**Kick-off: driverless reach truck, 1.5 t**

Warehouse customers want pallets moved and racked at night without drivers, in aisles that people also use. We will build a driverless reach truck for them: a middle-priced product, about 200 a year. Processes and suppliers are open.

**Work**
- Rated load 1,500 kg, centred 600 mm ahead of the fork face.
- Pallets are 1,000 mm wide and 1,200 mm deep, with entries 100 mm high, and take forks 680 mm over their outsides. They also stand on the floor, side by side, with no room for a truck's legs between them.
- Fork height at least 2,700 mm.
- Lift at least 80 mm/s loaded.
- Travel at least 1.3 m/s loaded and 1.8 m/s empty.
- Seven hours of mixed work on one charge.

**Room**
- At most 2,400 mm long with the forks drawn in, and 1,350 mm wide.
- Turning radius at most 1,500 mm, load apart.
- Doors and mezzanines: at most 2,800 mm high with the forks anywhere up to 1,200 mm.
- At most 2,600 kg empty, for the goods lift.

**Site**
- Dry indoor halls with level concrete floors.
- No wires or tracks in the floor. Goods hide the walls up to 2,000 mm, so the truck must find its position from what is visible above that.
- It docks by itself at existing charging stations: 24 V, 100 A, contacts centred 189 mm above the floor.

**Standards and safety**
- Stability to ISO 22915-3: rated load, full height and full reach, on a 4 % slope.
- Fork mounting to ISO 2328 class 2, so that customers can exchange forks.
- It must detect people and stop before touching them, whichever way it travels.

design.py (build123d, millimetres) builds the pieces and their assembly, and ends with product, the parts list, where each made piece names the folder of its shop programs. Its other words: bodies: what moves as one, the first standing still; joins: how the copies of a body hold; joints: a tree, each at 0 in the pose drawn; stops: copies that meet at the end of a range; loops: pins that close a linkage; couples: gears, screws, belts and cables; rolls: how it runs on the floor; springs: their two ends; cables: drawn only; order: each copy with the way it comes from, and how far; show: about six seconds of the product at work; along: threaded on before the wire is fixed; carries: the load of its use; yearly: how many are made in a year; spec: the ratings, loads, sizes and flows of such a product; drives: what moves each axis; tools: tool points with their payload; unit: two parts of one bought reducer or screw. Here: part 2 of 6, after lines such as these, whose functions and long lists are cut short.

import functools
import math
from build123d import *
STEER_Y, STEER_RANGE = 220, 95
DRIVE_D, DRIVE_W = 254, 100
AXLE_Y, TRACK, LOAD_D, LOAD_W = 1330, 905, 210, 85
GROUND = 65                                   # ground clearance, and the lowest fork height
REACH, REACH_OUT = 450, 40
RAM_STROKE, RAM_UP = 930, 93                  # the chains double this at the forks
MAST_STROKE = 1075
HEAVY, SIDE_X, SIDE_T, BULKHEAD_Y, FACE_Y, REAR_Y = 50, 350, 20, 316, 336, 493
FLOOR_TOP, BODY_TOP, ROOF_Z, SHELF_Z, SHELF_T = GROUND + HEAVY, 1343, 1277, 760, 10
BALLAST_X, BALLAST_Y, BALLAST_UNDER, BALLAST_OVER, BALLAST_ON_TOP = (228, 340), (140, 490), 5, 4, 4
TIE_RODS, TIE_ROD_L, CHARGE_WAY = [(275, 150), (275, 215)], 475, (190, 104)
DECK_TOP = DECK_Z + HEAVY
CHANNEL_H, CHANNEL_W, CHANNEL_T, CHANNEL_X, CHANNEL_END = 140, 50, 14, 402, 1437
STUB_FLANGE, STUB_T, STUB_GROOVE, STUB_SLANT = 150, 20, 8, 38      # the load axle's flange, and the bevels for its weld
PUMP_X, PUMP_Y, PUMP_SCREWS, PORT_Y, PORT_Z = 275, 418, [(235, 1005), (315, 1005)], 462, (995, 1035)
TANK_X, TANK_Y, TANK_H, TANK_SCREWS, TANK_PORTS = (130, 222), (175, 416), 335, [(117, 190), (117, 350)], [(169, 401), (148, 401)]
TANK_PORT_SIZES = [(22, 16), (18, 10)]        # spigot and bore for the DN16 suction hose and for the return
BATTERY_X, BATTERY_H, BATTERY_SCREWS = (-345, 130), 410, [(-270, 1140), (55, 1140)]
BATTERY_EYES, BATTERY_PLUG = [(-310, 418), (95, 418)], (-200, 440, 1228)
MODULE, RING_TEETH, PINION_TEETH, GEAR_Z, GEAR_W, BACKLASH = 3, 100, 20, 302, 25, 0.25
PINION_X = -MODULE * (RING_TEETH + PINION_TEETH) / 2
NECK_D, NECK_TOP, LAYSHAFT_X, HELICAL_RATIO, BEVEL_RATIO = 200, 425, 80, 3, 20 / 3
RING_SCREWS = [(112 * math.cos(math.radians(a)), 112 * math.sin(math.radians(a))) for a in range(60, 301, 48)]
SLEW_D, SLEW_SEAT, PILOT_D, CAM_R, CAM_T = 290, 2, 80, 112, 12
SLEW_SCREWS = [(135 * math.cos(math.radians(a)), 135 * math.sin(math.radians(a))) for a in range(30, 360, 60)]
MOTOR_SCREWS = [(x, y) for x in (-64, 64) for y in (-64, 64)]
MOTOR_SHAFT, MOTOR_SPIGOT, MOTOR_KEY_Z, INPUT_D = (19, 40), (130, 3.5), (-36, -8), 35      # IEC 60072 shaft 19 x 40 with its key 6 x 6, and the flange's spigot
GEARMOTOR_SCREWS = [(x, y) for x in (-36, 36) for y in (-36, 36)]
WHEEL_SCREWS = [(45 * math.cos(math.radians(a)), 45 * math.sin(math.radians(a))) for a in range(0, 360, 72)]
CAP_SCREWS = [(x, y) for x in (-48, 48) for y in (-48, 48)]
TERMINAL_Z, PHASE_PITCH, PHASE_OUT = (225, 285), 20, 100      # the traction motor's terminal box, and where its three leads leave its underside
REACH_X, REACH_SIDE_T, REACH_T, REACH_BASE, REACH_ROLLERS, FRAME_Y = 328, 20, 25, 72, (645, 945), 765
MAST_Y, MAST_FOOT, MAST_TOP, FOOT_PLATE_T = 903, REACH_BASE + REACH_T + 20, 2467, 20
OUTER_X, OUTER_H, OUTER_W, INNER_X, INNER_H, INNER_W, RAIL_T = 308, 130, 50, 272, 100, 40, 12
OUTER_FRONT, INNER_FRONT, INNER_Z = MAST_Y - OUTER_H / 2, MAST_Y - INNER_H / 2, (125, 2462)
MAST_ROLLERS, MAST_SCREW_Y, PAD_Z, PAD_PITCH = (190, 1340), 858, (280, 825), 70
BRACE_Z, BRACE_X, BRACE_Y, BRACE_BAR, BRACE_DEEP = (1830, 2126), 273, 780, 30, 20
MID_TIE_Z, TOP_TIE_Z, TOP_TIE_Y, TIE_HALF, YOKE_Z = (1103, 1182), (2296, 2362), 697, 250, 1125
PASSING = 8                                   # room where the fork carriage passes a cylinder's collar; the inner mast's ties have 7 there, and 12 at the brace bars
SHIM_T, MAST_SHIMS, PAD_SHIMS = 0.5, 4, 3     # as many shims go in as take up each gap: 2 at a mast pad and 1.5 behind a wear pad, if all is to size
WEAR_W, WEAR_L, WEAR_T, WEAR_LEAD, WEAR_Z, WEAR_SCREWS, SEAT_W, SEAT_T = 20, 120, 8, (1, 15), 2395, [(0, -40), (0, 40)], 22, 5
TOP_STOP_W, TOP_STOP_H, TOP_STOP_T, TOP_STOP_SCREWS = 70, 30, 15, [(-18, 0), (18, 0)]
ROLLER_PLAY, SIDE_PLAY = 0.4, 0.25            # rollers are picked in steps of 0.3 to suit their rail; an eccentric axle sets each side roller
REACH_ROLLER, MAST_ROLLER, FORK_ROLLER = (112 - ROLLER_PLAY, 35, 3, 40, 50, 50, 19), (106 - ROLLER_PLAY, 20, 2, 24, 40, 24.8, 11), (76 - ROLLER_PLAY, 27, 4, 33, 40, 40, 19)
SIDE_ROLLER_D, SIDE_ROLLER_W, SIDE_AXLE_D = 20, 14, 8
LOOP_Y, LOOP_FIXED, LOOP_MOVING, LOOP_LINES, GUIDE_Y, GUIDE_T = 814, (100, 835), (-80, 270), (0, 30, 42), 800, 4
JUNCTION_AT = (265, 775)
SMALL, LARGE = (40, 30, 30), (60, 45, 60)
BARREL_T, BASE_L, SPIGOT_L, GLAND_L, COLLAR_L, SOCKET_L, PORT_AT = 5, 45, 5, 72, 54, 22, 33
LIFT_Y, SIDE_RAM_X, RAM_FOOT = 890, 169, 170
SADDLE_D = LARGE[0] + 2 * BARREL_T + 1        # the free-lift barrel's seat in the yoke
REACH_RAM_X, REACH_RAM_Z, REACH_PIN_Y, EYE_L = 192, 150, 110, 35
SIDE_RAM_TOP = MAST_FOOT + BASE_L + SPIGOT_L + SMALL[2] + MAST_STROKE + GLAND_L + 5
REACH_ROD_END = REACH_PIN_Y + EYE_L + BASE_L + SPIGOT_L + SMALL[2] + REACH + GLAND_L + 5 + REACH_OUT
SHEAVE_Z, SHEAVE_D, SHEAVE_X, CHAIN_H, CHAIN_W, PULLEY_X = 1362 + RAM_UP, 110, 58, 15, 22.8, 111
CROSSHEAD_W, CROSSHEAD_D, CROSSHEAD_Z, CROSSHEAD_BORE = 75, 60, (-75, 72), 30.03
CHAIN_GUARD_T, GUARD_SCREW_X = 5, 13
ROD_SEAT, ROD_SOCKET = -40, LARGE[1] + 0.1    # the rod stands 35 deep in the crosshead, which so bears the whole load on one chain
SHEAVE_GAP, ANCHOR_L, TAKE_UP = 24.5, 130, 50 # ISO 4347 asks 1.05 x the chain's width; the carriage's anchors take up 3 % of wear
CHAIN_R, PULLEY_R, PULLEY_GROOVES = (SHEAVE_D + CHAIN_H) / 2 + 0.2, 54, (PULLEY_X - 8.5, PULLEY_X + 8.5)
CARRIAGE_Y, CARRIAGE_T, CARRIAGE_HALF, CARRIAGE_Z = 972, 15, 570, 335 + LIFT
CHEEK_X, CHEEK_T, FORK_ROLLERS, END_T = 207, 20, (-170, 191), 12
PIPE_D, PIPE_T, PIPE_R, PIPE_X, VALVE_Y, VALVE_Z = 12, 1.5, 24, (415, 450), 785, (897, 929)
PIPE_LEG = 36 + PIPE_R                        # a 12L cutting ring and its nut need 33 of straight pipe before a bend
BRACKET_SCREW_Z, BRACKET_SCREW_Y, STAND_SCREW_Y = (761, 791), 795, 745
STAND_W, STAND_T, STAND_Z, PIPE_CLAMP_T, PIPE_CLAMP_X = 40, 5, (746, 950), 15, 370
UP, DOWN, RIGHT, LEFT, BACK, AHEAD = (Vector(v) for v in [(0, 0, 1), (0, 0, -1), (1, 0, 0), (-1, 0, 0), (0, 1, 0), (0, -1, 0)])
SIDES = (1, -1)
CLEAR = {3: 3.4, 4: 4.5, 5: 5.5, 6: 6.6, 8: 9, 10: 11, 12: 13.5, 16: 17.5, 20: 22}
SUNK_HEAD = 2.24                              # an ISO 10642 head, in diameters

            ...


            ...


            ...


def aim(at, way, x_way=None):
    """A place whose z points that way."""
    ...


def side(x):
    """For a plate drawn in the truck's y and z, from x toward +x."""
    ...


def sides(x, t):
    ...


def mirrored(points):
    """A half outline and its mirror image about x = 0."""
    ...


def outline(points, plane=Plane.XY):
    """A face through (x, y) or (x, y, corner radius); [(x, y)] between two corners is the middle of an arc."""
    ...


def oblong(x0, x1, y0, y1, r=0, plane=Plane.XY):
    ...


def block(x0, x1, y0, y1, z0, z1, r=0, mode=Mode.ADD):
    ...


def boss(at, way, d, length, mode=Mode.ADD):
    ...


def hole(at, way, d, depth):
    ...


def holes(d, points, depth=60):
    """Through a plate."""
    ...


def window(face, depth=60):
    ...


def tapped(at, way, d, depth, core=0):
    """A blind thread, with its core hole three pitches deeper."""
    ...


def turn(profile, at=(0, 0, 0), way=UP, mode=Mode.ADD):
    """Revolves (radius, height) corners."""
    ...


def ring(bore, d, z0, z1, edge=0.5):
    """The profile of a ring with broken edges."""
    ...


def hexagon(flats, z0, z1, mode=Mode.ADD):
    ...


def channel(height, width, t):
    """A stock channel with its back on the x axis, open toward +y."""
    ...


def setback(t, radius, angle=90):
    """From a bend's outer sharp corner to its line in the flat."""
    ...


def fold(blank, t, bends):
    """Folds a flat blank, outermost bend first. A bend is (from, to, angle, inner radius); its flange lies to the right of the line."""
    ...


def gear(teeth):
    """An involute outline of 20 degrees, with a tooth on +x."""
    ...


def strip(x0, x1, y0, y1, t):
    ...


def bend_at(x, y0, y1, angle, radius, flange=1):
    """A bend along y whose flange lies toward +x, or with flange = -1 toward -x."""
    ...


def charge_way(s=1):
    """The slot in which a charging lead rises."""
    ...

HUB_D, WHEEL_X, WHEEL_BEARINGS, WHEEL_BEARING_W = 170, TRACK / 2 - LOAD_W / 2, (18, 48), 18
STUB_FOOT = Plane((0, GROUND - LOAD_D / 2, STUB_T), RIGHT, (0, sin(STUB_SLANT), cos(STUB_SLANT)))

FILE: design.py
def make_stub_axle():
    """z = 0 is the back of the channel, whose web stays whole. A groove weld runs round the flange, and is 25 deep along its slanted foot, where the reach roller twists the channel:
    with 28 kN on the roller and 18 on the wheel, the weld's faces see 75 MPa at most and its root 55."""
    flange, seat = STUB_FLANGE / 2, 39.97 / 2         # the bearings' inner rings stand still, and slide on
    shoulder, tip = (WHEEL_X - CHANNEL_X + z for z in (WHEEL_BEARINGS[0], WHEEL_BEARINGS[1] + WHEEL_BEARING_W - 0.5))
    with BuildPart() as part:
        turn([(0, 0), (flange - STUB_GROOVE, 0), (flange, STUB_GROOVE), (flange, STUB_T - 1), (flange - 1, STUB_T), (28, STUB_T), (25, STUB_T + 3), (25, shoulder),
              (seat, shoulder), (seat, tip - 1), (seat - 1, tip), (0, tip)])
        split(bisect_by=STUB_FOOT)
        tapped((0, 0, tip), DOWN, 12, 24)
    return part.part


def make_hub():
    """Dished on its inner side, where it runs 3 clear of the axle's flange."""
    r, bore, w, rib = HUB_D / 2, 39.99, LOAD_W - 3, (WHEEL_BEARINGS[0] + WHEEL_BEARING_W, WHEEL_BEARINGS[1])
    dish, deep = STUB_FLANGE / 2 + 3, CHANNEL_X + STUB_T + 3 - WHEEL_X
    with BuildPart() as part:
        turn([(dish, 0), (r - 1, 0), (r, 1), (r, w - 1), (r - 1, w), (bore + 1, w), (bore, w - 1), (bore, rib[1]), (36, rib[1]), (36, rib[0]), (bore, rib[0]), (bore, deep + 1), (bore + 1, deep), (dish, deep, 3)])
        for x, y in CAP_SCREWS:
            hole((x, y, w), DOWN, 6, 12)
    return part.part


def make_ring(bore, d, width, edge=0.5):
    with BuildPart() as part:
        turn(ring(bore, d, 0, width, edge))
    return part.part


def make_load_tyre():
    with BuildPart() as part:
        turn([(HUB_D / 2, 0), (LOAD_D / 2, 0, 5), (LOAD_D / 2, LOAD_W, 5), (HUB_D / 2, LOAD_W)])
    return part.part


def make_disc(d, t, bore, points=((0, 0),)):
    with BuildPart() as part:
        boss((0, 0, 0), UP, d, t)
        holes(bore, points)
    return part.part


def make_hub_cap(): return make_disc(HUB_D - 2, 3, CLEAR[6], CAP_SCREWS)
def make_axle_washer(): return make_disc(50, 5, CLEAR[12])
def make_wheel_spacer(): return make_ring(40.3, 50, WHEEL_BEARINGS[1] - WHEEL_BEARINGS[0] - WHEEL_BEARING_W)


# ======================================================================== drive and steering
STEER = Pos(0, STEER_Y, 0)
HUB_Z, BOX_Z = DRIVE_D / 2, GEAR_Z - 40
def on_steer(points, z, way): return [aim((x, STEER_Y + y, z), way) for x, y in points]
SWITCH_BLOCK_Y, BLOCK_SCREWS, STEER_SWITCHES = STEER_Y + 148, (-38, 38), (-15, 15)
SWITCH_UP, BLOCK_H, SLEW_SINK = NECK_TOP + 15 + CAM_T / 2 - DECK_TOP, 44, 11
SINK_D, DECK_HOLDS = 17.5, [(x, y) for x in (-310, 310) for y in (180, 450)]      # screws through these hold the deck on the mill


def deck_blank(pilot=PILOT_D - 4):
    """The deck as it is cut from plate."""
    with BuildPart() as part:
        extrude(outline([*mirrored([(300, 102), (BALLAST_X[1], BALLAST_Y[0]), (BALLAST_X[1], BULKHEAD_Y - 10), (SIDE_X, BULKHEAD_Y), (SIDE_X, REAR_Y)]), [(0, 62)]]), HEAVY)
        for s in SIDES:
            window(charge_way(s))
        window(oblong(140, 220, 420, 600, 12))
        window(oblong(-220, -160, 440, 600, 12))
        holes(NECK_D + 10, [(0, STEER_Y)])
        holes(pilot, [(PINION_X, STEER_Y)])
    return part.part


def make_drive_deck():
    """The slewing ring's seat and the gearmotor's bore are cut in one set-up, and fix the gears' centre distance."""
    with BuildPart() as part:
        add(deck_blank(PILOT_D + 0.04))
        hole((0, STEER_Y, 0), UP, SLEW_D + 0.1, SLEW_SEAT)
        holes(20, [(s * x, y) for x, y in TIE_RODS for s in SIDES])
        holes(CLEAR[6], DECK_HOLDS)
        for x, y in SLEW_SCREWS:
            hole((x, STEER_Y + y, HEAVY), DOWN, CLEAR[10], HEAVY)
            hole((x, STEER_Y + y, HEAVY), DOWN, SINK_D, SLEW_SINK)
        for x, y in GEARMOTOR_SCREWS:
            tapped((PINION_X + x, STEER_Y + y, HEAVY), DOWN, 8, 18)
        for x, y in TANK_SCREWS:
            tapped((x, y, HEAVY), DOWN, 8, 18)
        for x in BLOCK_SCREWS:
            tapped((x, SWITCH_BLOCK_Y + 10, HEAVY), DOWN, 6, 14)
    return part.part


def make_slewing_outer():
    with BuildPart() as part:
        turn([(123.2, 2), (SLEW_D / 2, 2), (SLEW_D / 2, 39.5), (SLEW_D / 2 - 0.5, 40), (123.2, 40), (123.2, 26), (128, 21), (123.2, 16)])
        for x, y in SLEW_SCREWS:
            hole((x, y, 40), DOWN, 10, 26)
    return part.part


def make_slewing_inner():
    with BuildPart() as part:
        turn([(100.1, 0), (123, 0), (123, 16.1), (127.8, 21), (123, 25.9), (123, 38), (100.1, 38)])
        for x, y in RING_SCREWS:
            hole((x, y, 0), UP, 8, 22)
    return part.part


def make_ring_gear():
    with BuildPart() as part:
        extrude(gear(RING_TEETH), GEAR_W)
        holes(NECK_D + 0.1, [(0, 0)])
        holes(CLEAR[8], RING_SCREWS)
    return part.part


def make_pinion():
    with BuildPart() as part:
        extrude(gear(PINION_TEETH), GEAR_W)
        holes(20, [(0, 0)])
        block(0, 12.8, -3, 3, 0, GEAR_W, mode=Mode.SUBTRACT)          # keyway, DIN 6885
    return part.part


def make_key(shaft, z0, z1):
    """DIN 6885, 6 x 6: it lies 3.5 deep in its shaft."""
    with BuildPart() as part:
        block(shaft / 2 - 3.5, shaft / 2 + 2.5, -2.99, 2.99, z0, z1)
    return part.part


def make_gearmotor():
    with BuildPart() as part:
        block(-45, 45, -45, 45, 0, 10, 6)
        turn([(0, -45), (35, -45), (35, -12), (PILOT_D / 2 - 1, -12), (PILOT_D / 2, -11), (PILOT_D / 2, 85), (0, 85)])
        block(-30, 30, -30, 30, 85, 205, 6)
        block(-12, 12, 30, 42, 165, 195)
        hole((0, 0, -45), UP, 20.1, 97)
        hole((0, 0, 20), UP, 60, 20)
        holes(CLEAR[8], GEARMOTOR_SCREWS, 10)
    return part.part


def make_steering_shaft():
    top = DECK_TOP - GEAR_Z
    with BuildPart() as part:
        turn([(0, 0.5), (9.5, 0.5), (9.995, 1), (9.995, GEAR_W), (12, GEAR_W), (12, GEAR_W + 1.5), (10, GEAR_W + 1.5), (10, top + 20.1), (29, top + 20.1), (29, top + 39.9), (0, top + 39.9)])
        block(6.5, 11, -3, 3, 2, 22, mode=Mode.SUBTRACT)
        hole((0, 0, 0), UP, 8, 20)
    return part.part


def make_gearbox():
    with BuildPart() as part:
        turn([(0, BOX_Z), (146, BOX_Z, 5), (146, GEAR_Z - 3), (128, GEAR_Z - 3), (128, GEAR_Z), (NECK_D / 2, GEAR_Z), (NECK_D / 2, NECK_TOP), (0, NECK_TOP)])
        extrude(outline([(-78, HUB_Z), [(0, HUB_Z - 78)], (78, HUB_Z), (70, BOX_Z), (-70, BOX_Z)], Plane.YZ.offset(56)), 66)
        hole((0, 0, BOX_Z + 7), UP, 46, 26)
        hole((LAYSHAFT_X, 0, BOX_Z + 7), UP, 123, 26)
        hole((0, 0, BOX_Z + 7), UP, INPUT_D + 0.1, 200)
        hole((0, 0, NECK_TOP), DOWN, MOTOR_SPIGOT[0], MOTOR_SPIGOT[1] + 0.5)
        hole((0, 0, GEAR_Z + 30), UP, 150, 70)
        hole((LAYSHAFT_X, 0, HUB_Z + 40), UP, 24.1, 110)
        hole((66, 0, HUB_Z), RIGHT, 142, 44)
        hole((56, 0, HUB_Z), RIGHT, 50.1, 60)
        for x, y in RING_SCREWS:
            hole((x, y, BOX_Z), UP, CLEAR[8], 40)
        for x, y in MOTOR_SCREWS:
            hole((x, y, NECK_TOP), DOWN, 8, 18)
    return part.part


def make_gearbox_input():
    bore, top, bottom = MOTOR_SHAFT[0] / 2, NECK_TOP - 5, NECK_TOP - MOTOR_SHAFT[1] - 2
    with BuildPart() as part:
        turn([(0, BOX_Z + 7.1), (19.8, BOX_Z + 7.1), (19.8, BOX_Z + 32.9), (INPUT_D / 2, BOX_Z + 32.9), (INPUT_D / 2, top), (bore + 1, top), (bore, top - 1), (bore, bottom), (0, bottom)])
        block(0, bore + 2.8, -3, 3, bottom, top, mode=Mode.SUBTRACT)      # keyway, DIN 6885
    return part.part


def make_gearbox_layshaft():
    with BuildPart() as part:
        turn([(0, HUB_Z + 46), (7, HUB_Z + 46), (10, HUB_Z + 68), (12, HUB_Z + 72), (12, BOX_Z + 7.1), (59.8, BOX_Z + 7.1), (59.8, BOX_Z + 32.9), (0, BOX_Z + 32.9)])
    return part.part


def make_gearbox_output():
    with BuildPart() as part:
        turn([(0, 25), (30, 25), (30, 35), (62, 35), (62, 55.8), (25, 55.8), (25, 87.6), (46, 87.6), (68, 90.6), (68, 109.8), (0, 109.8)])
        for x, y in WHEEL_SCREWS:
            hole((x, y, 35), UP, 12, 20.8)
    return part.part


def make_drive_wheel():
    r, w = DRIVE_D / 2, DRIVE_W / 2
    with BuildPart() as part:
        turn([(30.05, 20), (85, 20), (92, -w), (r, -w, 6), (r, w, 6), (92, w), (88, 35), (30.05, 35)])
        holes(CLEAR[12], WHEEL_SCREWS)
    return part.part


MOTOR_L, BRAKE_L = 295, 55


def make_traction_motor():
    spigot, low = MOTOR_SPIGOT[0] / 2 - 0.015, -MOTOR_SPIGOT[1]
    with BuildPart() as part:
        turn([(10, 0), (spigot - 8, 0), (spigot - 8, low), (spigot - 0.5, low), (spigot, low + 0.5), (spigot, 0), (NECK_D / 2, 0), (NECK_D / 2, 15), (78, 15), (78, MOTOR_L), (10, MOTOR_L), (10, MOTOR_L - 25), (46, MOTOR_L - 25), (46, 30), (10, 30)])
        block(-45, 45, 70, 112, *TERMINAL_Z, 6)       # terminal box, toward the empty bay under the shelf
        holes(CLEAR[8], MOTOR_SCREWS, 15)
    return part.part


def make_traction_rotor():
    r, end, top = MOTOR_SHAFT[0] / 2, -MOTOR_SHAFT[1], MOTOR_L + BRAKE_L + 20
    with BuildPart() as part:
        turn([(0, end), (r - 0.5, end), (r - 0.005, end + 0.5), (r - 0.005, 0), (9.95, 0), (9.95, 30.1), (45.4, 30.1), (45.4, MOTOR_L - 25.1), (9.95, MOTOR_L - 25.1), (9.95, MOTOR_L + 8), (50, MOTOR_L + 8), (50, MOTOR_L + 16),
              (6, MOTOR_L + 16), (6, top), (0, top)])
        block(r - 3.5, r, -3, 3, *MOTOR_KEY_Z, mode=Mode.SUBTRACT)
    return part.part


def make_brake():
    with BuildPart() as part:
        turn([(52, 0), (66, 0), (66, BRAKE_L, 4), (7, BRAKE_L), (7, 16.3), (52, 16.3)])
    return part.part


def make_motor_encoder():
    with BuildPart() as part:
        turn([(6.1, 0), (29, 0), (29, 30, 3), (0, 30), (0, 22), (6.1, 22)])
    return part.part


CAM_SCREWS = [(x, y) for x, y in MOTOR_SCREWS if x > 0]


def make_steering_cam():
    """Its edge lies between the two switches when the wheel is straight. Both see steel at any angle to one side, and neither at any angle to the other."""
    on = lambda r, a: (r * cos(a), r * sin(a))
    with BuildPart() as part:
        extrude(outline([on(79, -58), on(CAM_R, -58), [on(CAM_R, 0)], (0, CAM_R), (0, 79), [on(79, 0)]]), CAM_T)
        holes(CLEAR[8], CAM_SCREWS)
    return part.part


def make_switch_block():
    with BuildPart() as part:
        extrude(oblong(-48, 48, 0, BLOCK_H, 2), 20)
        holes(12, [(x, SWITCH_UP) for x in STEER_SWITCHES])
        for x in BLOCK_SCREWS:
            hole((x, 0, 10), BACK, CLEAR[6], BLOCK_H)
    return part.part


def make_barrel_sensor(d, length):
    with BuildPart() as part:
        turn([(0, -length), (d / 2, -length), (d / 2, -0.5), (d / 2 - 0.5, 0), (0, 0)])
    return part.part


# ======================================================================== cylinders
# The gland's nose reaches into the barrel and stops the piston 10 short of the collar's seam, so that no weld draws in the bore where it runs.
# Its pilot centres it in the barrel's mouth, 9 beyond that seam. The mouth and the collar's seat are ground in one holding, true to the bore, so that the thread doesn't fight the pilot.
def gland_z(size, stroke): return BASE_L + SPIGOT_L + size[2] + stroke
def collar_z(size, stroke): return gland_z(size, stroke) + COLLAR_UP


COLLAR_UP, SPOT_D, SPOT_DEPTH = 10, 20, 2.5   # spot face for a port's sealing ring
BASE_STUD, COLLAR_STUD = (14, 12), (10, 8)    # ISO 9974 studs M14 x 1.5 and M10 x 1: diameter and length
LEAD_L, LEAD_IN = 3, 0.8                      # 15 degrees, wherever a seal has to pass
ROD_PILOT, ROD_PILOT_L = 20, 6
GUIDE_SPIGOT, GUIDE_RECESS, SIDE_LEAD = 18, 5, (0.5, 2)

def make_base(size):
    r, b = size[0] / 2 + BARREL_T, size[0] / 2 - 0.1
    with BuildPart() as part:
        turn([(0, 0), (r - 1, 0), (r, 1), (r, BASE_L - 2), (r - 2, BASE_L), (b, BASE_L), (b, BASE_L + SPIGOT_L - 1), (b - 1, BASE_L + SPIGOT_L), (0, BASE_L + SPIGOT_L)])
        tapped((0, 0, 0), UP, 12, 18)
        hole((r, 0, PORT_AT), LEFT, SPOT_D, SPOT_DEPTH)
        tapped((r - SPOT_DEPTH, 0, PORT_AT), LEFT, 14, 14.5, r - SPOT_DEPTH)      # port M14 x 1.5, ISO 9974
        turn([(0, 0), (6.25, 0), (0, 6.25 * tan(31))], (0, 0, PORT_AT), LEFT, Mode.SUBTRACT)
        turn([(0, PORT_AT - 4.25 * tan(20)), (4.25, PORT_AT), (4.25, BASE_L + SPIGOT_L), (0, BASE_L + SPIGOT_L)], mode=Mode.SUBTRACT)
    return part.part


SEAT_CUT, SEAT_L = 0.4, SOCKET_L + 1          # what cleans up the tube's uneven wall
MOUTH_CUT, MOUTH_L = 0.05, 15
def mouth_r(size): return size[0] / 2 + MOUTH_CUT
def barrel_length(size, stroke): return collar_z(size, stroke) + SOCKET_L - BASE_L
def socket_r(size): return size[0] / 2 + BARREL_T - SEAT_CUT
def seat_r(size): return socket_r(size) - 0.02


def barrel_blank(size, stroke):
    b, r, length = size[0] / 2, size[0] / 2 + BARREL_T, barrel_length(size, stroke)
    with BuildPart() as part:
        turn([(b, 0), (r - 2, 0), (r, 2), (r, length - 1), (r - 1, length), (b + LEAD_IN, length), (b, length - LEAD_L)])
    return part.part


def make_barrel(blank, size, stroke):
    length = barrel_length(size, stroke)
    with BuildPart() as part:
        add(blank)
        turn([(seat_r(size), length - SEAT_L), (size[0], length - SEAT_L), (size[0], length), (seat_r(size), length)], mode=Mode.SUBTRACT)
        hole((0, 0, length), DOWN, 2 * mouth_r(size), MOUTH_L)
    return part.part


GLAND_THREAD, COLLAR_THREAD, COLLAR_PORT, ROD_GROOVE = (49, 60), (37.5, 50), 29, (52, 59)
GLAND_PILOT, OIL_FLAT, WIPER_GROOVE = (19, 30), 1.8, (GLAND_L - 5, GLAND_L - 1)
GLAND_SEAT, PISTON_SEAL_W, PISTON_SEAL_T, BAND_T = COLLAR_UP + COLLAR_L, 6.3, 4, 1.5
def gland_thread(size): return size[0] + 5            # M45 x 1.5 and M65 x 1.5
def band_width(size): return 5.6 if size is SMALL else 9.7      # guide rings
def bands(size): return (3, size[2] - 3 - band_width(size))


def make_collar(size):
    """Its bore is wider than the piston's seal all the way to the barrel, so that the port can't cut it."""
    b, t, r, socket = size[0] / 2, gland_thread(size) / 2, size[0] / 2 + 2 * BARREL_T, socket_r(size)
    low, high = COLLAR_THREAD
    with BuildPart() as part:
        turn([(socket + 0.5, 0), (r - 1, 0), (r, 1), (r, COLLAR_L), (t + 1, COLLAR_L), (t + 0.5, COLLAR_L - 1), (t + 0.5, high), (t, high), (t, low), (t - 0.8, low), (t - 0.8, low - 3),
              (b + LEAD_IN, low - 3 - LEAD_L), (b + LEAD_IN, SOCKET_L), (socket, SOCKET_L), (socket, 0.5)])
        hole((r, 0, COLLAR_PORT), LEFT, SPOT_D, SPOT_DEPTH)
        hole((r, 0, COLLAR_PORT), LEFT, COLLAR_STUD[0], 14)
    return part.part


def make_gland(size):
    """Its long iron bore guides the rod, in oil, ahead of the lip seal. Two flats on the pilot let oil and air pass to the collar's port; the wiper snaps in behind a lip."""
    b, t, rod = size[0] / 2, gland_thread(size) / 2, size[1] / 2
    nose, pilot, r, bore = b - 2, mouth_r(size) - 0.025, b + 2 * BARREL_T - 1, rod + 0.05
    (low, high), (near, far) = GLAND_THREAD, GLAND_PILOT
    groove = lambda first, last: [(rod + 4, last), (rod + 4, first), (bore, first)]
    with BuildPart() as part:
        turn([(bore, 0.5), (bore + 0.5, 0), (nose, 0), (nose, near - 4), (pilot, near), (pilot, far), (nose, far), (nose, low), (t - 1, low), (t, low + 1), (t, high), (t - 1.2, high), (t - 1.2, GLAND_SEAT),
              (r, GLAND_SEAT), (r, GLAND_L - 1), (r - 1, GLAND_L), (rod + 3, GLAND_L), (rod + 3, WIPER_GROOVE[1]), *groove(*WIPER_GROOVE), (bore, ROD_GROOVE[1]), *groove(*ROD_GROOVE)])
        for s in SIDES:
            block(-b, b, s * (b - OIL_FLAT), s * t, 0, far, mode=Mode.SUBTRACT)
            hole((0, s * (r - 5), GLAND_L), DOWN, 4.2, 3.5)       # for a pin spanner
    return part.part


def make_piston(size):
    """Centred on the rod's pilot, with an O-ring that shuts the screw's hole. It runs on two guide rings, with its seal between them."""
    b, length, pilot = size[0] / 2, size[2], ROD_PILOT / 2 + 0.02
    r = b - 0.25
    groove = lambda z, width, depth: [(r, z), (b - depth, z), (b - depth, z + width), (r, z + width)]
    lower, upper = (groove(z, band_width(size), BAND_T) for z in bands(size))
    with BuildPart() as part:
        turn([(10, 0), (r - 1, 0), (r, 1), *lower, *groove(length / 2 - 3.25, 6.5, PISTON_SEAL_T), *upper, (r, length - 1), (r - 1, length), (12.5, length), (12.5, length - 1.5), (pilot, length - 1.5),
              (pilot, length - ROD_PILOT_L - 0.5), (6.75, length - ROD_PILOT_L - 0.5), (6.75, length - 17), (10, length - 17)])
    return part.part


def make_ram_guide():
    r, length, spigot = SMALL[0] / 2 - 0.08, SMALL[2], GUIDE_SPIGOT / 2 - 0.02
    with BuildPart() as part:
        turn([(10, 0), (r - 1, 0), (r, 1), (r, length - 1), (r - 1, length), (spigot, length), (spigot, length + 3.5), (spigot - 0.5, length + 4), (6.75, length + 4), (6.75, length - 17), (10, length - 17)])
        holes(4.5, [(s * 16.5, 0) for s in SIDES])    # oil passes, so the rod's area lifts
    return part.part


def make_side_rod():
    """Too long for the lathe: its lead-in is ground, and a reamed recess centres its guide."""
    r, recess = SMALL[1] / 2, GUIDE_SPIGOT / 2
    with BuildPart() as part:
        turn([(recess, 0), (r, 0), (r, SIDE_ROD_L - SIDE_LEAD[1]), (r - SIDE_LEAD[0], SIDE_ROD_L), (0, SIDE_ROD_L), (0, GUIDE_RECESS + recess * tan(31)), (recess, GUIDE_RECESS)])
        tapped((0, 0, 0), UP, 12, 28)
        tapped((0, 0, SIDE_ROD_L), DOWN, 12, 24)
    return part.part


def make_rod(size, length):
    r, pilot = size[1] / 2, ROD_PILOT / 2
    with BuildPart() as part:
        turn([(0, -ROD_PILOT_L), (pilot - 0.5, -ROD_PILOT_L), (pilot, 0.5 - ROD_PILOT_L), (pilot, 0), (r - 0.5, 0), (r, 0.5), (r, length - LEAD_L), (r - LEAD_IN, length), (0, length)])
        tapped((0, 0, -ROD_PILOT_L), UP, 12, 28)
        tapped((0, 0, length), DOWN, 12, 24)
    return part.part


def make_rod_seal(size):
    """Polyurethane U-cup, its lips toward the oil."""
    r = size[1] / 2
    return make_round([(r - 0.3, 0.8), (r + 0.8, 0), (r + 2, 3), (r + 3.2, 0), (r + 4.3, 0.8), (r + 3.9, 6.3), (r + 0.1, 6.3)])


def make_wiper(size):
    """Its foot lies in a groove 8 wider than the rod and 4 long, whose lip is 6 wider than the rod."""
    r = size[1] / 2
    return make_round([(r + 1, 0), (r + 4, 0), (r + 4, 4), (r + 2.9, 4), (r + 2.7, 5), (r + 0.5, 7), (r - 0.2, 6.6), (r + 1, 3.5)])


def make_piston_seal(size):
    """Has a pair of lips toward each side."""
    b, h, root = size[0] / 2, PISTON_SEAL_W / 2, size[0] / 2 - PISTON_SEAL_T
    half = [(root, h), (root + 1, h), (root + 2, h - 2), (b - 0.7, h), (b + 0.5, h - 0.8)]
    return make_round([*half, (b - 0.1, 0), *((r, -z) for r, z in reversed(half))])


def make_guide_ring(size):
    with BuildPart() as part:
        turn(ring(size[0] - 2 * BAND_T, size[0] - 0.06, 0, band_width(size) - 0.1, 0.3))
        block(0, size[0], -1, 1, 0, band_width(size), mode=Mode.SUBTRACT)
    return part.part


SIDE_ROD_L, REACH_ROD_L = MAST_STROKE + GLAND_L + 5, REACH + GLAND_L + 5
LIFT_ROD_L = SHEAVE_Z + ROD_SEAT - (RAM_FOOT + BASE_L + SPIGOT_L + LARGE[2] + RAM_UP)
def make_small_base(): return make_base(SMALL)
def make_large_base(): return make_base(LARGE)
def make_small_collar(): return make_collar(SMALL)
def make_large_collar(): return make_collar(LARGE)
def make_small_gland(): return make_gland(SMALL)
def make_large_gland(): return make_gland(LARGE)
def make_reach_piston(): return make_piston(SMALL)
def make_lift_piston(): return make_piston(LARGE)
def make_reach_barrel(): return make_barrel(barrel_blank(SMALL, REACH), SMALL, REACH)
def make_side_barrel(): return make_barrel(make_tube(SMALL[0], SMALL[0] + 2 * BARREL_T, barrel_length(SMALL, MAST_STROKE)), SMALL, MAST_STROKE)      # plain tube; no seal runs in it
def make_lift_barrel(): return make_barrel(barrel_blank(LARGE, RAM_STROKE), LARGE, RAM_STROKE)
def make_reach_rod(): return make_rod(SMALL, REACH_ROD_L)
def make_lift_rod(): return make_rod(LARGE, LIFT_ROD_L)


# each cylinder's foot, with x toward its port; its size, stroke and how far it is out
REACH_RAM = (aim((REACH_RAM_X, REACH_PIN_Y + EYE_L, REACH_RAM_Z), BACK, UP), SMALL, REACH, REACH_OUT)
SIDE_RAMS = [(aim((s * SIDE_RAM_X, LIFT_Y, MAST_FOOT), UP, LEFT * s), SMALL, MAST_STROKE, 0) for s in SIDES]
LIFT_RAM = (aim((0, LIFT_Y, RAM_FOOT), UP, LEFT), LARGE, RAM_STROKE, RAM_UP)
SMALL_RAMS = [REACH_RAM, *SIDE_RAMS]
RAMS = [*SMALL_RAMS, LIFT_RAM]
def at_foot(rams, z=0): return [foot * Pos(0, 0, z) for foot, *_ in rams]
def at_collar(rams): return [foot * Pos(0, 0, collar_z(size, stroke)) * Rot(0, 0, 0 if stroke != MAST_STROKE else -90 * math.copysign(1, foot.position.X)) for foot, size, stroke, _ in rams]
def at_gland(rams, z=0): return [foot * Pos(0, 0, gland_z(size, stroke) + z) for foot, size, stroke, _ in rams]
def at_piston(rams, z=0): return [foot * Pos(0, 0, BASE_L + SPIGOT_L + out + z) for foot, _, _, out in rams]
def base_ports(rams): return [foot * aim((size[0] / 2 + BARREL_T - SPOT_DEPTH, 0, PORT_AT), RIGHT) for foot, size, *_ in rams]
def collar_ports(rams): return [at * aim((ram[1][0] / 2 + 2 * BARREL_T - SPOT_DEPTH, 0, COLLAR_PORT), RIGHT) for at, ram in zip(at_collar(rams), rams)]


def make_o_ring(bore, cord):                          # NBR, 90 Shore A
    with BuildPart() as part:
        Torus((bore + cord) / 2, cord / 2)
    return part.part


def make_nipple(stud, tail=18):
    d, length = stud
    with BuildPart() as part:
        turn([(0, -length), (d / 2, -length), (d / 2, 0), (d / 2 + 2.5, 0), (d / 2 + 2.5, SPOT_DEPTH), (0, SPOT_DEPTH)])
        hexagon(19 if d > 10 else 14, SPOT_DEPTH, SPOT_DEPTH + 8)
        boss((0, 0, SPOT_DEPTH + 8), UP, d - 1, tail)
        hole((0, 0, -length), UP, d / 2, 50)
    return part.part


def make_plug():
    d, length = COLLAR_STUD
    with BuildPart() as part:
        turn([(0, -length), (d / 2, -length), (d / 2, 0), (7, 0), (7, 4), (0, 4)])
        hexagon(5, -1, 4, Mode.SUBTRACT)
    return part.part


def make_union():
    with BuildPart() as part:
        boss((0, 0, -10), UP, 14, 10)
        hexagon(19, 0, 10)
        boss((0, 0, 10), UP, 17, 10)
        hexagon(19, 20, 35)
        hole((0, 0, -10), UP, 9, 45)
        hole((0, 0, 35), DOWN, PIPE_D, 12)
    return part.part


def make_hose_end():
    with BuildPart() as part:
        hexagon(19, -14, 0)
        turn([(0, -14), (7, -14), (7, -22), (10, -24), (10, -55), (0, -55)])
        hole((0, 0, 0), DOWN, 9, 55)
        hole((0, 0, 0), DOWN, PIPE_D, 12)
    return part.part


EYE_T, BUSH_L, LUG_T = 20, 23, 15


def make_cylinder_eye():
    with BuildPart() as part:
        extrude(outline([(-EYE_L, -19), (0, -19), [(19, 0)], (0, 19), (-EYE_L, 19)]), EYE_T)
        holes(22.25, [(0, 0)])
        hole((-EYE_L, 0, EYE_T / 2), RIGHT, 12, EYE_L)
    return part.part


def make_lug(high):
    with BuildPart() as part:
        extrude(outline([(-20, -high), (20, -high), (20, 0), [(0, 20)], (-20, 0)]), LUG_T)
        holes(16.3, [(0, 0)])
    return part.part


def make_floor_lug(): return make_lug(REACH_RAM_Z - FLOOR_TOP)
def make_carriage_lug(): return make_lug(REACH_RAM_Z - REACH_BASE - REACH_T)
def lugs(y): return [Pos(0, y, REACH_RAM_Z) * side(REACH_RAM_X + x) for x in (BUSH_L / 2, -BUSH_L / 2 - LUG_T)]
REACH_PINS = (REACH_PIN_Y, REACH_ROD_END + EYE_L)
def on_pins(x, way): return [aim((REACH_RAM_X + x, y, REACH_RAM_Z), way, out) for y, out in zip(REACH_PINS, (AHEAD, BACK))]


PUMP_PIPE_X = [SIDE_X + 23 + PIPE_LEG + x - PIPE_X[0] for x in PIPE_X]
PIPE_ENDS = (PORT_Z[0] - PIPE_LEG, VALVE_Z[0] - PIPE_LEG)      # where the hoses begin, at the pump and at the mast


def pipe_corners(k):
    """Pipes 0 and 1 leave the pump; 2 and 3 go on to the mast."""
    if k < 2:
        return [Vector(SIDE_X + 23, PORT_Y, PORT_Z[k]), Vector(PUMP_PIPE_X[k], PORT_Y, PORT_Z[k]), Vector(PUMP_PIPE_X[k], PORT_Y, PIPE_ENDS[0])]
    x, y, z = PIPE_X[k - 2], link_joints()[-1].Y, VALVE_Z[k - 2]
    return [Vector(x, y, PIPE_ENDS[1]), Vector(x, y, z), Vector(x, VALVE_Y, z), Vector(VALVE_X[1] + 23, VALVE_Y, z)]


def make_pipe(k):
    corners = [p - pipe_corners(k)[0] for p in pipe_corners(k)]
    with BuildPart() as part:
        with BuildLine() as way:
            FilletPolyline(*corners, radius=PIPE_R)
        with BuildSketch(Plane((0, 0, 0), z_dir=corners[1])):
            Circle(PIPE_D / 2)
            Circle(PIPE_D / 2 - PIPE_T, mode=Mode.SUBTRACT)
        sweep(path=way.line)
    return part.part


def make_pressure_pipe(): return make_pipe(0)
def make_return_pipe(): return make_pipe(1)
def make_mast_pressure_pipe(): return make_pipe(2)
def make_mast_return_pipe(): return make_pipe(3)
REACH_FACE, PIPE_CLAMP_Z = REACH_X + REACH_SIDE_T, sum(VALVE_Z) / 2
PIPE_STAND = aim((REACH_FACE, VALVE_Y - PIPE_CLAMP_T, 0), UP, AHEAD)


def make_pipe_stand():
    """A stock angle on the reach carriage's side; it carries the clamp of the mast's two pipes."""
    w, t = STAND_W, STAND_T
    with BuildPart() as part:
        extrude(outline([(0, 0), (w, 0), (w, t), (t, t), (t, w), (0, w)], Plane.XY.offset(STAND_Z[0])), STAND_Z[1] - STAND_Z[0])
        for z in BRACKET_SCREW_Z:
            hole((VALVE_Y - PIPE_CLAMP_T - STAND_SCREW_Y, 0, z), BACK, CLEAR[8], t)
        hole((0, PIPE_CLAMP_X - REACH_FACE, PIPE_CLAMP_Z), RIGHT, 6, t)
    return part.part


def make_pipe_clamp():
    """One half of a twin clamp; z = 0 is where the halves meet."""
    with BuildPart() as part:
        block(-15, 15, -30, 30, 0, PIPE_CLAMP_T, 2)
        for z in VALVE_Z:
            hole((-15, z - PIPE_CLAMP_Z, 0), RIGHT, PIPE_D, 30)
        holes(CLEAR[6], [(0, 0)])
    return part.part


VALVE_X, VALVE_SCREWS, SENSOR_PORT = (135, 205), [(x, 790) for x in (152, 188)], (160, VALVE_Y, 980)


def make_valve_block():
    with BuildPart() as part:
        block(*VALVE_X, FRAME_Y, FRAME_Y + 40, 770, 980, 3)
        for z in VALVE_Z:
            hole((VALVE_X[1], VALVE_Y, z), LEFT, 14, 14)
        for x, z in VALVE_SCREWS:
            hole((x, FRAME_Y, z), BACK, 8, 20)
        hole(SENSOR_PORT, DOWN, 14, 14)
    return part.part


def make_pump_block():
    with BuildPart() as part:
        block(-75, 75, -75, 75, 200, 280)
        for z in (215, 255):
            boss((-75, -45, z + 4), LEFT, 36, 50)     # solenoid valves
        for z in PORT_Z:
            hole((75, PORT_Y - PUMP_Y, z - SHELF_Z - SHELF_T), LEFT, 14, 14)
        for x, z in PUMP_SCREWS:
            hole((x - PUMP_X, 75, z - SHELF_Z - SHELF_T), AHEAD, 10, 20)
    return part.part


def make_gear_pump():
    with BuildPart() as part:
        block(-40, 40, -40, 40, 90, 200, 12)
    return part.part


def make_oil_tank():
    """Holds 7 litres; the three rams and the reach cylinder's rod take 4.5."""
    (x0, x1), (y0, y1) = TANK_X, TANK_Y
    with BuildPart() as part:
        block(x0, x1, y0, y1, 0, TANK_H, 8)
        block(x0 + 2, x1 - 2, y0 + 2, y1 - 2, 2, TANK_H - 2, 6, Mode.SUBTRACT)
        boss(((x0 + x1) / 2, y0 + 37, TANK_H), UP, 40, 20)        # filler cap with breather
        for (x, y), (spigot, bore) in zip(TANK_PORTS, TANK_PORT_SIZES):
            boss((x, y, TANK_H), UP, spigot, 8)
            hole((x, y, TANK_H - 2), UP, bore, 10)
        for x, y in TANK_SCREWS:
            block(x - 10, x0 + 1, y - 12, y + 12, 0, 5)
        holes(CLEAR[8], TANK_SCREWS)
    return part.part


def make_pump_motor():
    with BuildPart() as part:
        turn([(0, 280), (63, 280), (63, 480, 10), (0, 480)])
        for s in SIDES:
            boss((-60, s * 16, 455), LEFT, 10, 20)
    return part.part


def make_battery():
    x, y, z = BATTERY_PLUG
    with BuildPart() as part:
        block(*BATTERY_X, FACE_Y + 7, REAR_Y, 0, BATTERY_H, 6)
        chamfer(part.faces().sort_by(Axis.Z)[0].edges(), 4)
        block(x - 40, x + 40, y, y + 45, BATTERY_H, z + 22 - SHELF_TOP, 4)                                   # socket
        extrude(oblong(x - 32, x + 32, z - 16 - SHELF_TOP, z + 16 - SHELF_TOP, 4, Plane.XZ.offset(-y)), -25, mode=Mode.SUBTRACT)
        for x, y in BATTERY_EYES:
            hole((x, y, BATTERY_H), DOWN, 10, 20)
        for x, z in BATTERY_SCREWS:
            hole((x, REAR_Y, z - SHELF_TOP), AHEAD, 10, 20)
    return part.part


def make_battery_plug():
    with BuildPart() as part:
        extrude(oblong(-32, 32, -16, 16, 4), -25)
        extrude(oblong(-36, 36, -18, 18, 4), 55)
        block(-25, 25, 18, 32, 20, 35, 4)             # grip
    return part.part


def make_eye_bolt():
    with BuildPart() as part:
        turn([(0, -17), (5, -17), (5, 0), (12.5, 0), (12.5, 5), (6, 9), (0, 9)])
        add(Solid.make_torus(17.5, 5, Plane((0, 0, 22.5), RIGHT, AHEAD)))
    return part.part


# ======================================================================== reach carriage and outer mast
MAST_SCREWS = [(MAST_SCREW_Y, z + s * PAD_PITCH / 2) for z in PAD_Z for s in SIDES]
REACH_ROLLER_Z = GROUND + CHANNEL_H / 2


def make_reach_side():
    with BuildPart() as part:
        extrude(outline([(595, REACH_BASE), (995, REACH_BASE, 10), (995, 200, 20), (905, 330, 30), (905, 890, 12), (825, 890, 12), (825, 820, 12), (720, 820, 12), (720, 330, 40), (595, 200, 20)]), REACH_SIDE_T)
        holes(50.3, [(y, REACH_ROLLER_Z) for y in REACH_ROLLERS])
        holes(CLEAR[16], MAST_SCREWS)
        holes(8, [(y, z) for y in (BRACKET_SCREW_Y, STAND_SCREW_Y) for z in BRACKET_SCREW_Z])
    return part.part


def make_reach_base():
    with BuildPart() as part:
        extrude(oblong(-REACH_X, REACH_X, 600, 990), REACH_T)
        holes(40, [(s * SIDE_RAM_X, LIFT_Y) for s in SIDES])
        window(oblong(-285, 285, 635, 715, 30))
        window(oblong(-125, 125, 815, 950, 30))
    return part.part


JUNCTION_SCREWS = [(JUNCTION_AT[0] + s * 38, JUNCTION_AT[1]) for s in SIDES]


def make_reach_frame():
    with BuildPart() as part:
        extrude(oblong(-REACH_X, REACH_X, REACH_BASE + REACH_T, 820), 20)
        window(oblong(-250, 250, 330, 720, 40))
        window(oblong(REACH_RAM_X - 33, REACH_RAM_X + 33, REACH_RAM_Z - 33, 275, 30))      # reach cylinder and its hose
        holes(CLEAR[8], VALVE_SCREWS)
        holes(5, JUNCTION_SCREWS)
    return part.part


def make_junction_box():
    with BuildPart() as part:
        block(-45, 45, -38, 38, 0, 4, 4)
        block(-30, 30, -38, 38, 4, 36, 4)
        holes(CLEAR[5], [(s * 38, 0) for s in SIDES])
    return part.part


def make_pressure_sensor():
    with BuildPart() as part:
        turn([(0, -12), (7, -12), (7, 0), (10, 0), (10, 42), (6, 42), (6, 52), (0, 52)])
        hexagon(22, 0, 10)
    return part.part


GUIDE_X, GUIDE_Z, CLAMP_SCREWS = (-110, 128), (150, 855), (-16, 16)


def loop_guide_flat():                                # the loops slide on its face, clear of the carriage and the hoses behind it
    back, rim = setback(GUIDE_T, GUIDE_T), GUIDE_Y - FRAME_Y
    left, right = GUIDE_X[0] + back, GUIDE_X[1] - back
    return strip(left - rim + back, right + rim - back, *GUIDE_Z, GUIDE_T), GUIDE_T, [bend_at(x, *GUIDE_Z, 90, GUIDE_T, s) for x, s in ((right, 1), (left, -1))]


def make_loop_guide():
    with BuildPart() as part:
        add(fold(*loop_guide_flat()))
        holes(5, [(LOOP_FIXED[0] + x, LOOP_FIXED[1]) for x in CLAMP_SCREWS], GUIDE_T)
    return part.part


def make_hose_clamp():
    with BuildPart() as part:
        block(-24, 52, -15, 15, 0, 24, 3)
        for x, d in zip(LOOP_LINES, (14, 6, 6)):
            hole((x, -15, LOOP_Y - GUIDE_Y), BACK, d, 30)
        for x in CLAMP_SCREWS:
            hole((x, 0, 24), DOWN, CLEAR[5], 24)
            hole((x, 0, 24), DOWN, 10, 6)
    return part.part


def reach_stubs(out=0): return [aim((s * (REACH_X + REACH_SIDE_T + out), y, REACH_ROLLER_Z), RIGHT * s, BACK) for s in SIDES for y in REACH_ROLLERS]
def mast_stubs(out=0): return [aim((s * (INNER_X + out), MAST_Y, z), RIGHT * s, UP) for s in SIDES for z in MAST_ROLLERS]
def fork_stubs(out=0): return [aim((s * (CHEEK_X + CHEEK_T + out), MAST_Y, CARRIAGE_Z + z), RIGHT * s, UP) for s in SIDES for z in FORK_ROLLERS]


def make_race(bore, d, width, outer, edge=0.3):
    mid, half = bore / 2 + min(5.5, (d - bore) / 4), width / 2
    with BuildPart() as part:
        if outer:
            turn([(mid + 0.05, 0), (d / 2 - edge, 0), (d / 2, edge), (d / 2, width - edge), (d / 2 - edge, width), (mid + 0.05, width), (mid + 0.05, half + 3.05), (mid + 3.1, half), (mid + 0.05, half - 3.05)])
        else:
            turn([(bore / 2, 0), (mid, 0), (mid, half - 3), (mid + 3, half), (mid, half + 3), (mid, width), (bore / 2, width)])
    return part.part


def make_roller(size): return make_race(size[4], size[0], size[1], True, 1)
def side_roller_z(size): return size[3] - SIDE_PLAY - SIDE_ROLLER_D / 2
def side_rollers(places, size): return [at * aim((0, -SIDE_ROLLER_W / 2, side_roller_z(size)), BACK) for at in places]


def make_roller_pin(size):
    """A combined roller's pin, welded in bare: z = 0 is the face of its plate. The side roller lies in its pocket, and runs along x."""
    _, width, gap, _, hub, pin, length = size
    r, w, end = SIDE_ROLLER_D / 2 + 1, SIDE_ROLLER_W / 2 + 0.1, gap + width
    with BuildPart() as part:
        turn([(0, -length), (pin / 2 - 4, -length), (pin / 2, 4 - length), (pin / 2, 0), (hub / 2 + 5, 0), (hub / 2 + 5, gap), (hub / 2, gap), (hub / 2, end - 1), (hub / 2 - 1, end), (0, end)])
        block(-r, r, -w, w, side_roller_z(size) - r, end, mode=Mode.SUBTRACT)
        block(-SIDE_AXLE_D / 2, SIDE_AXLE_D / 2, -hub, hub, side_roller_z(size) - SIDE_AXLE_D / 2, end, mode=Mode.SUBTRACT)
    return part.part


def make_roller_inner(size):
    d, width, gap, _, hub, *_ = size
    with BuildPart() as part:
        add(make_race(hub, d, width, False))
        boss((0, -hub / 2 - 1, side_roller_z(size) - gap), BACK, SIDE_AXLE_D, hub + 2)
    return part.part


def make_side_roller(): return make_ring(SIDE_AXLE_D + 0.06, SIDE_ROLLER_D, SIDE_ROLLER_W)


def make_outer_rail():
    with BuildPart() as part:
        extrude(channel(OUTER_H, OUTER_W, RAIL_T), MAST_TOP - MAST_FOOT)
    return part.part


HEIGHT_ENCODER = (-122, 942)                  # 21 beside the chain anchor's stud, which passes it as the chain is taken up


def make_mast_foot():
    with BuildPart() as part:
        extrude(oblong(-OUTER_X - 8, OUTER_X + 8, OUTER_FRONT - 10, OUTER_FRONT + OUTER_H + 10, 5), FOOT_PLATE_T)
        window(oblong(REACH_RAM_X - 42, REACH_RAM_X + 50, 800, 850, 6))                    # the reach cylinder's lugs
        holes(CLEAR[12], [(s * SIDE_RAM_X, LIFT_Y) for s in SIDES])
        holes(5, [(HEIGHT_ENCODER[0] + s * 43, HEIGHT_ENCODER[1]) for s in SIDES])
    return part.part


MAST_PAD_T = REACH_X - OUTER_X - MAST_SHIMS * SHIM_T


def make_pad(t, bore):
    with BuildPart() as part:
        extrude(oblong(-20, 40, -60, 60), t)
        holes(bore, [(0, s * PAD_PITCH / 2) for s in SIDES])
    return part.part


def make_mast_pad(): return make_pad(MAST_PAD_T, 16)
def make_mast_shim(): return make_pad(SHIM_T, CLEAR[16])
def on_mast_pads(out, t): return [Pos(0, MAST_SCREW_Y, z) * at for z in PAD_Z for at in sides(OUTER_X + out, t)]


def make_wear_strip(width, t, bore):
    with BuildPart() as part:
        extrude(oblong(-width / 2, width / 2, -WEAR_L / 2, WEAR_L / 2), t)
        holes(bore, WEAR_SCREWS)
    return part.part


def make_pad_seat():
    head = SUNK_HEAD * 5 / 2
    with BuildPart() as part:
        add(make_wear_strip(SEAT_W, SEAT_T, CLEAR[5]))
        for x, y in WEAR_SCREWS:
            turn([(0, 0), (head, 0), (0, head)], (x, y, 0), mode=Mode.SUBTRACT)
    return part.part


def make_wear_pad():
    deep, angle = WEAR_LEAD
    with BuildPart() as part:
        add(make_wear_strip(WEAR_W, WEAR_T, 5))
        for s in SIDES:
            extrude(outline([(s * WEAR_L / 2, WEAR_T - deep), (s * WEAR_L / 2, WEAR_T), (s * (WEAR_L / 2 - deep / tan(angle)), WEAR_T)], Plane.YZ), WEAR_W, both=True, mode=Mode.SUBTRACT)
    return part.part


def make_pad_shim(): return make_wear_strip(WEAR_W, SHIM_T, CLEAR[5])
def on_pad_seats(out): return [aim((s * (OUTER_X - OUTER_W - SEAT_W / 2), OUTER_FRONT + OUTER_H - out, WEAR_Z), AHEAD, RIGHT) for s in SIDES]


def make_plate(width, height, t):
    with BuildPart() as part:
        extrude(oblong(-width / 2, width / 2, 0, height), t)
    return part.part


def make_middle_tie(): return make_plate(2 * BRACE_X + 24, MID_TIE_Z[1] - MID_TIE_Z[0], 20)
def make_tie_block(): return make_plate(OUTER_FRONT - GUIDE_Y, MID_TIE_Z[1] - MID_TIE_Z[0], 20)
def make_top_tie(): return make_plate(2 * OUTER_X, TOP_TIE_Z[1] - TOP_TIE_Z[0], 20)
def make_brace_side(): return make_plate(OUTER_FRONT - BRACE_Y, BRACE_Z[1] - BRACE_Z[0], 12)


def make_bar(w, h, length):
    with BuildPart() as part:
        block(-w / 2, w / 2, -h / 2, h / 2, -length / 2, length / 2)
    return part.part


def make_brace_bar(): return make_bar(BRACE_DEEP, BRACE_BAR, 2 * BRACE_X)


def make_x_brace():
    high = (BRACE_Z[1] - BRACE_Z[0]) / 2 - BRACE_BAR
    quarter = [(185, high), (BRACE_X, high), (BRACE_X, 90)]
    with BuildPart() as part:
        extrude(outline(mirrored([(0, 32), *quarter, (70, 0), *((x, -z) for x, z in reversed(quarter)), (0, -32)])), 10)
    return part.part


LUG_EYE, LUG_R = (790, 2428), 48


def make_lifting_lug():
    """Rises in a hollow sweep from the top tie to a round peak over its eye."""
    front, rear, low = TOP_TIE_Y - 5, OUTER_FRONT + OUTER_H, TOP_TIE_Z[0] - 4
    on = lambda a: (LUG_EYE[0] + LUG_R * cos(a), LUG_EYE[1] + LUG_R * sin(a))
    behind = math.degrees(math.asin((MAST_TOP - LUG_EYE[1]) / LUG_R))
    with BuildPart() as part:
        extrude(outline([(front, low, 6), (rear, low, 6), (rear, MAST_TOP, 6), on(behind), [on(90)], on(155), (720, 2385), [(708, 2371)], (front, TOP_TIE_Z[1] + 3)]), RAIL_T)
        holes(34, [LUG_EYE])
    return part.part


LIMIT_AT = (-283, 2195)


def make_limit_pad():
    with BuildPart() as part:
        extrude(oblong(-20, 20, -48, 48, 4), 8)
        holes(5, [(0, s * 16) for s in SIDES])
    return part.part


def make_limit_switch():
    with BuildPart() as part:
        block(-20, 20, -33, 33, 0, 40, 4)
        holes(CLEAR[5], [(0, s * 16) for s in SIDES])
    return part.part


def make_switch_vane():                               # stands 13 off the switch while the inner mast is down
    with BuildPart() as part:
        extrude(outline([(798, LIMIT_AT[1] - 10, 5), (832, LIMIT_AT[1] - 10, 5), (832, INNER_TIE_Z), (798, INNER_TIE_Z)]), 10)
    return part.part


def make_wire_encoder():
    with BuildPart() as part:
        block(-50, 50, -25, 25, 0, 4, 4)
        block(-35, 35, -25, 25, 4, 70, 6)
        boss((0, 9, 70), UP, 12, 8)
        holes(CLEAR[5], [(s * 43, 0) for s in SIDES])
    return part.part

# ======================================================================== inner mast and crosshead
TIE_T, INNER_TIE_Z, ANCHOR_Y = 25, 2330, (LIFT_Y - CHAIN_R, LIFT_Y + CHAIN_R)
TOP_STOP_Z = INNER_Z[1] - TOP_STOP_H / 2
TOP_STOPS = [aim((s * (INNER_X - RAIL_T), MAST_Y, TOP_STOP_Z), LEFT * s, BACK) for s in SIDES]
FORKS_STOP = TOP_STOP_Z - TOP_STOP_H / 2 - (CARRIAGE_Z + FORK_ROLLERS[1] + FORK_ROLLER[0] / 2)      # how far the carriage can rise in its rails


def make_inner_rail():
    with BuildPart() as part:
        extrude(channel(INNER_H, INNER_W, RAIL_T), INNER_Z[1] - INNER_Z[0])
        for z in MAST_ROLLERS:
            hole((0, 0, z - INNER_Z[0]), BACK, 25, RAIL_T)
        for x, _ in TOP_STOP_SCREWS:
            hole((x, 0, TOP_STOP_Z - INNER_Z[0]), BACK, 10, RAIL_T)
    return part.part


def make_carriage_stop():
    with BuildPart() as part:
        extrude(oblong(-TOP_STOP_W / 2, TOP_STOP_W / 2, -TOP_STOP_H / 2, TOP_STOP_H / 2), TOP_STOP_T)
        holes(CLEAR[10], TOP_STOP_SCREWS)
    return part.part


def make_low_tie():
    with BuildPart() as part:
        extrude(outline(mirrored([(120, RAM_FOOT - 30), (150, RAM_FOOT + 10, 15), (TIE_HALF, RAM_FOOT + 10), (TIE_HALF, RAM_FOOT + 120)])), TIE_T)
        holes(5, [(LOOP_MOVING[0] + x, LOOP_MOVING[1]) for x in CLAMP_SCREWS])
    return part.part


def make_inner_top_tie():
    with BuildPart() as part:
        extrude(outline(mirrored([(TIE_HALF, 785, 15), (TIE_HALF, INNER_FRONT), (175, INNER_FRONT), (150, 818, 20)])), HEAVY)
    return part.part


def make_ram_seat():
    with BuildPart() as part:
        extrude(outline(mirrored([(60, INNER_FRONT), (36, LIFT_Y + 38, 12)])), TIE_T)
        holes(CLEAR[12], [(0, LIFT_Y)])
    return part.part


def yoke_blank(saddle=SADDLE_D - 4):
    """The yoke as it is cut from plate."""
    with BuildPart() as part:
        extrude(outline(mirrored([(TIE_HALF, 812), (TIE_HALF, INNER_FRONT), (70, INNER_FRONT, 15), (46, LIFT_Y + 10), (30, LIFT_Y + 10)])), HEAVY)
        holes(saddle, [(0, LIFT_Y)])
    return part.part


def make_yoke():
    """Its milled saddle reaches past the barrel's middle, and keeps the free-lift cylinder upright."""
    with BuildPart() as part:
        add(yoke_blank(SADDLE_D))
        holes(CLEAR[16], [(s * SHEAVE_X, ANCHOR_Y[0]) for s in SIDES])
        holes(11, [(x, LIFT_Y - PULLEY_R) for x in PULLEY_GROOVES])
    return part.part


def make_ram_bracket():
    outer = CHEEK_X - PASSING
    with BuildPart() as part:
        extrude(outline([(TIE_HALF, 813), (TIE_HALF, INNER_FRONT), (outer, INNER_FRONT), (outer, LIFT_Y + 22, 15), (150, LIFT_Y + 22, 15), (150, 813, 25)]), 30)
        holes(CLEAR[12], [(SIDE_RAM_X, LIFT_Y)])
    return part.part


def make_ram_web():                                   # takes the ram bracket's moment down to the yoke
    with BuildPart() as part:
        extrude(outline([(TIE_HALF, YOKE_Z + HEAVY), (TIE_HALF, SIDE_RAM_TOP), (170, SIDE_RAM_TOP), (210, YOKE_Z + HEAVY)]), 20)
    return part.part


def make_crosshead():
    with BuildPart() as part:
        block(-CROSSHEAD_W / 2, CROSSHEAD_W / 2, -CROSSHEAD_D / 2, CROSSHEAD_D / 2, *CROSSHEAD_Z)
        hole((-CROSSHEAD_W / 2, 0, 0), RIGHT, CROSSHEAD_BORE, CROSSHEAD_W)
        hole((0, 0, CROSSHEAD_Z[0]), UP, ROD_SOCKET, ROD_SEAT - CROSSHEAD_Z[0])
        tapped((0, 0, ROD_SEAT), UP, 12, 15)
        for s in SIDES:
            tapped((s * GUARD_SCREW_X, 0, CROSSHEAD_Z[1]), DOWN, 6, 14)
    return part.part


BEARING_X, PULLEY_BEARINGS = (46, 69.8), (PULLEY_X - 14, PULLEY_X)
CIRCLIP_Z, CIRCLIP_T, CIRCLIP_GROOVE = 14, 1.75, (49.5, 1.85)      # DIN 472 for the pulley's bore of 47, and its groove's diameter and width


def make_sheave_axle():
    end, tip = BEARING_X[1] - 0.3, PULLEY_BEARINGS[1] + 13.5
    with BuildPart() as part:
        turn([(0, -end), (14, -end), (15, 1 - end), (15, end - 1), (14, end), (10, end), (10, tip - 1), (9, tip), (0, tip)])
        tapped((0, 0, -end), UP, 12, 26)
        tapped((0, 0, tip), DOWN, 8, 22)
    return part.part


def make_sheave():
    r, flange, bore, half = SHEAVE_D / 2, SHEAVE_D / 2 + 9, 30.99, SHEAVE_GAP / 2
    with BuildPart() as part:
        turn([(28, -17), (flange - 1, -17), (flange, -16), (flange, -half), (r, -half), (r, half), (flange, half), (flange, 16), (flange - 1, 17), (bore + 1, 17), (bore, 16), (bore, -12), (28, -12)])
    return part.part


def make_hose_pulley():
    """Its two bearings lie between a shoulder and a circlip, as acetal loses its grip on them when warm."""
    groove = lambda z: [(60, z), (50, z), (50, z + 13), (60, z + 13)]
    with BuildPart() as part:
        turn([(21, -20), (59, -20), (60, -19), *groove(-15), *groove(2), (60, 19), (59, 20), (24.5, 20), (23.48, 19), (23.48, -14), (21, -14)])
        hole((0, 0, CIRCLIP_Z), UP, *CIRCLIP_GROOVE)
    return part.part


def make_circlip():
    r, band, lug, gap = CIRCLIP_GROOVE[0] / 2, 4.4, 6.4, 8
    eyes = [((r - lug / 2) * cos(18), s * (r - lug / 2) * sin(18)) for s in SIDES]
    with BuildPart() as part:
        boss((0, 0, 0), UP, 2 * r, CIRCLIP_T)
        holes(2 * (r - band), [(0, 0)])
        for x, y in eyes:
            boss((x, y, 0), UP, lug - 0.4, CIRCLIP_T)
        block(0, r, -gap / 2, gap / 2, 0, CIRCLIP_T, mode=Mode.SUBTRACT)
        holes(2.5, eyes)
    return part.part


def make_sheave_spacer(): return make_ring(30.3, 38, BEARING_X[0] - CROSSHEAD_W / 2)


def make_sheave_washer(): return make_disc(38, 5, CLEAR[12])
def make_end_washer(): return make_disc(28, 3, CLEAR[8])


def make_pulley_spacer():
    length = PULLEY_BEARINGS[0] - BEARING_X[1]
    with BuildPart() as part:
        turn([(10.15, 0), (19, 0), (19, 6), (13.5, 11.5), (13.5, length), (10.15, length)])
    return part.part


def make_chain_guard():
    with BuildPart() as part:
        extrude(oblong(-76, 76, -18, 18, 5), CHAIN_GUARD_T)
        holes(CLEAR[6], [(s * GUARD_SCREW_X, 0) for s in SIDES])
    return part.part


EARS_W, EARS_H, EARS_T = 66, 28, 4
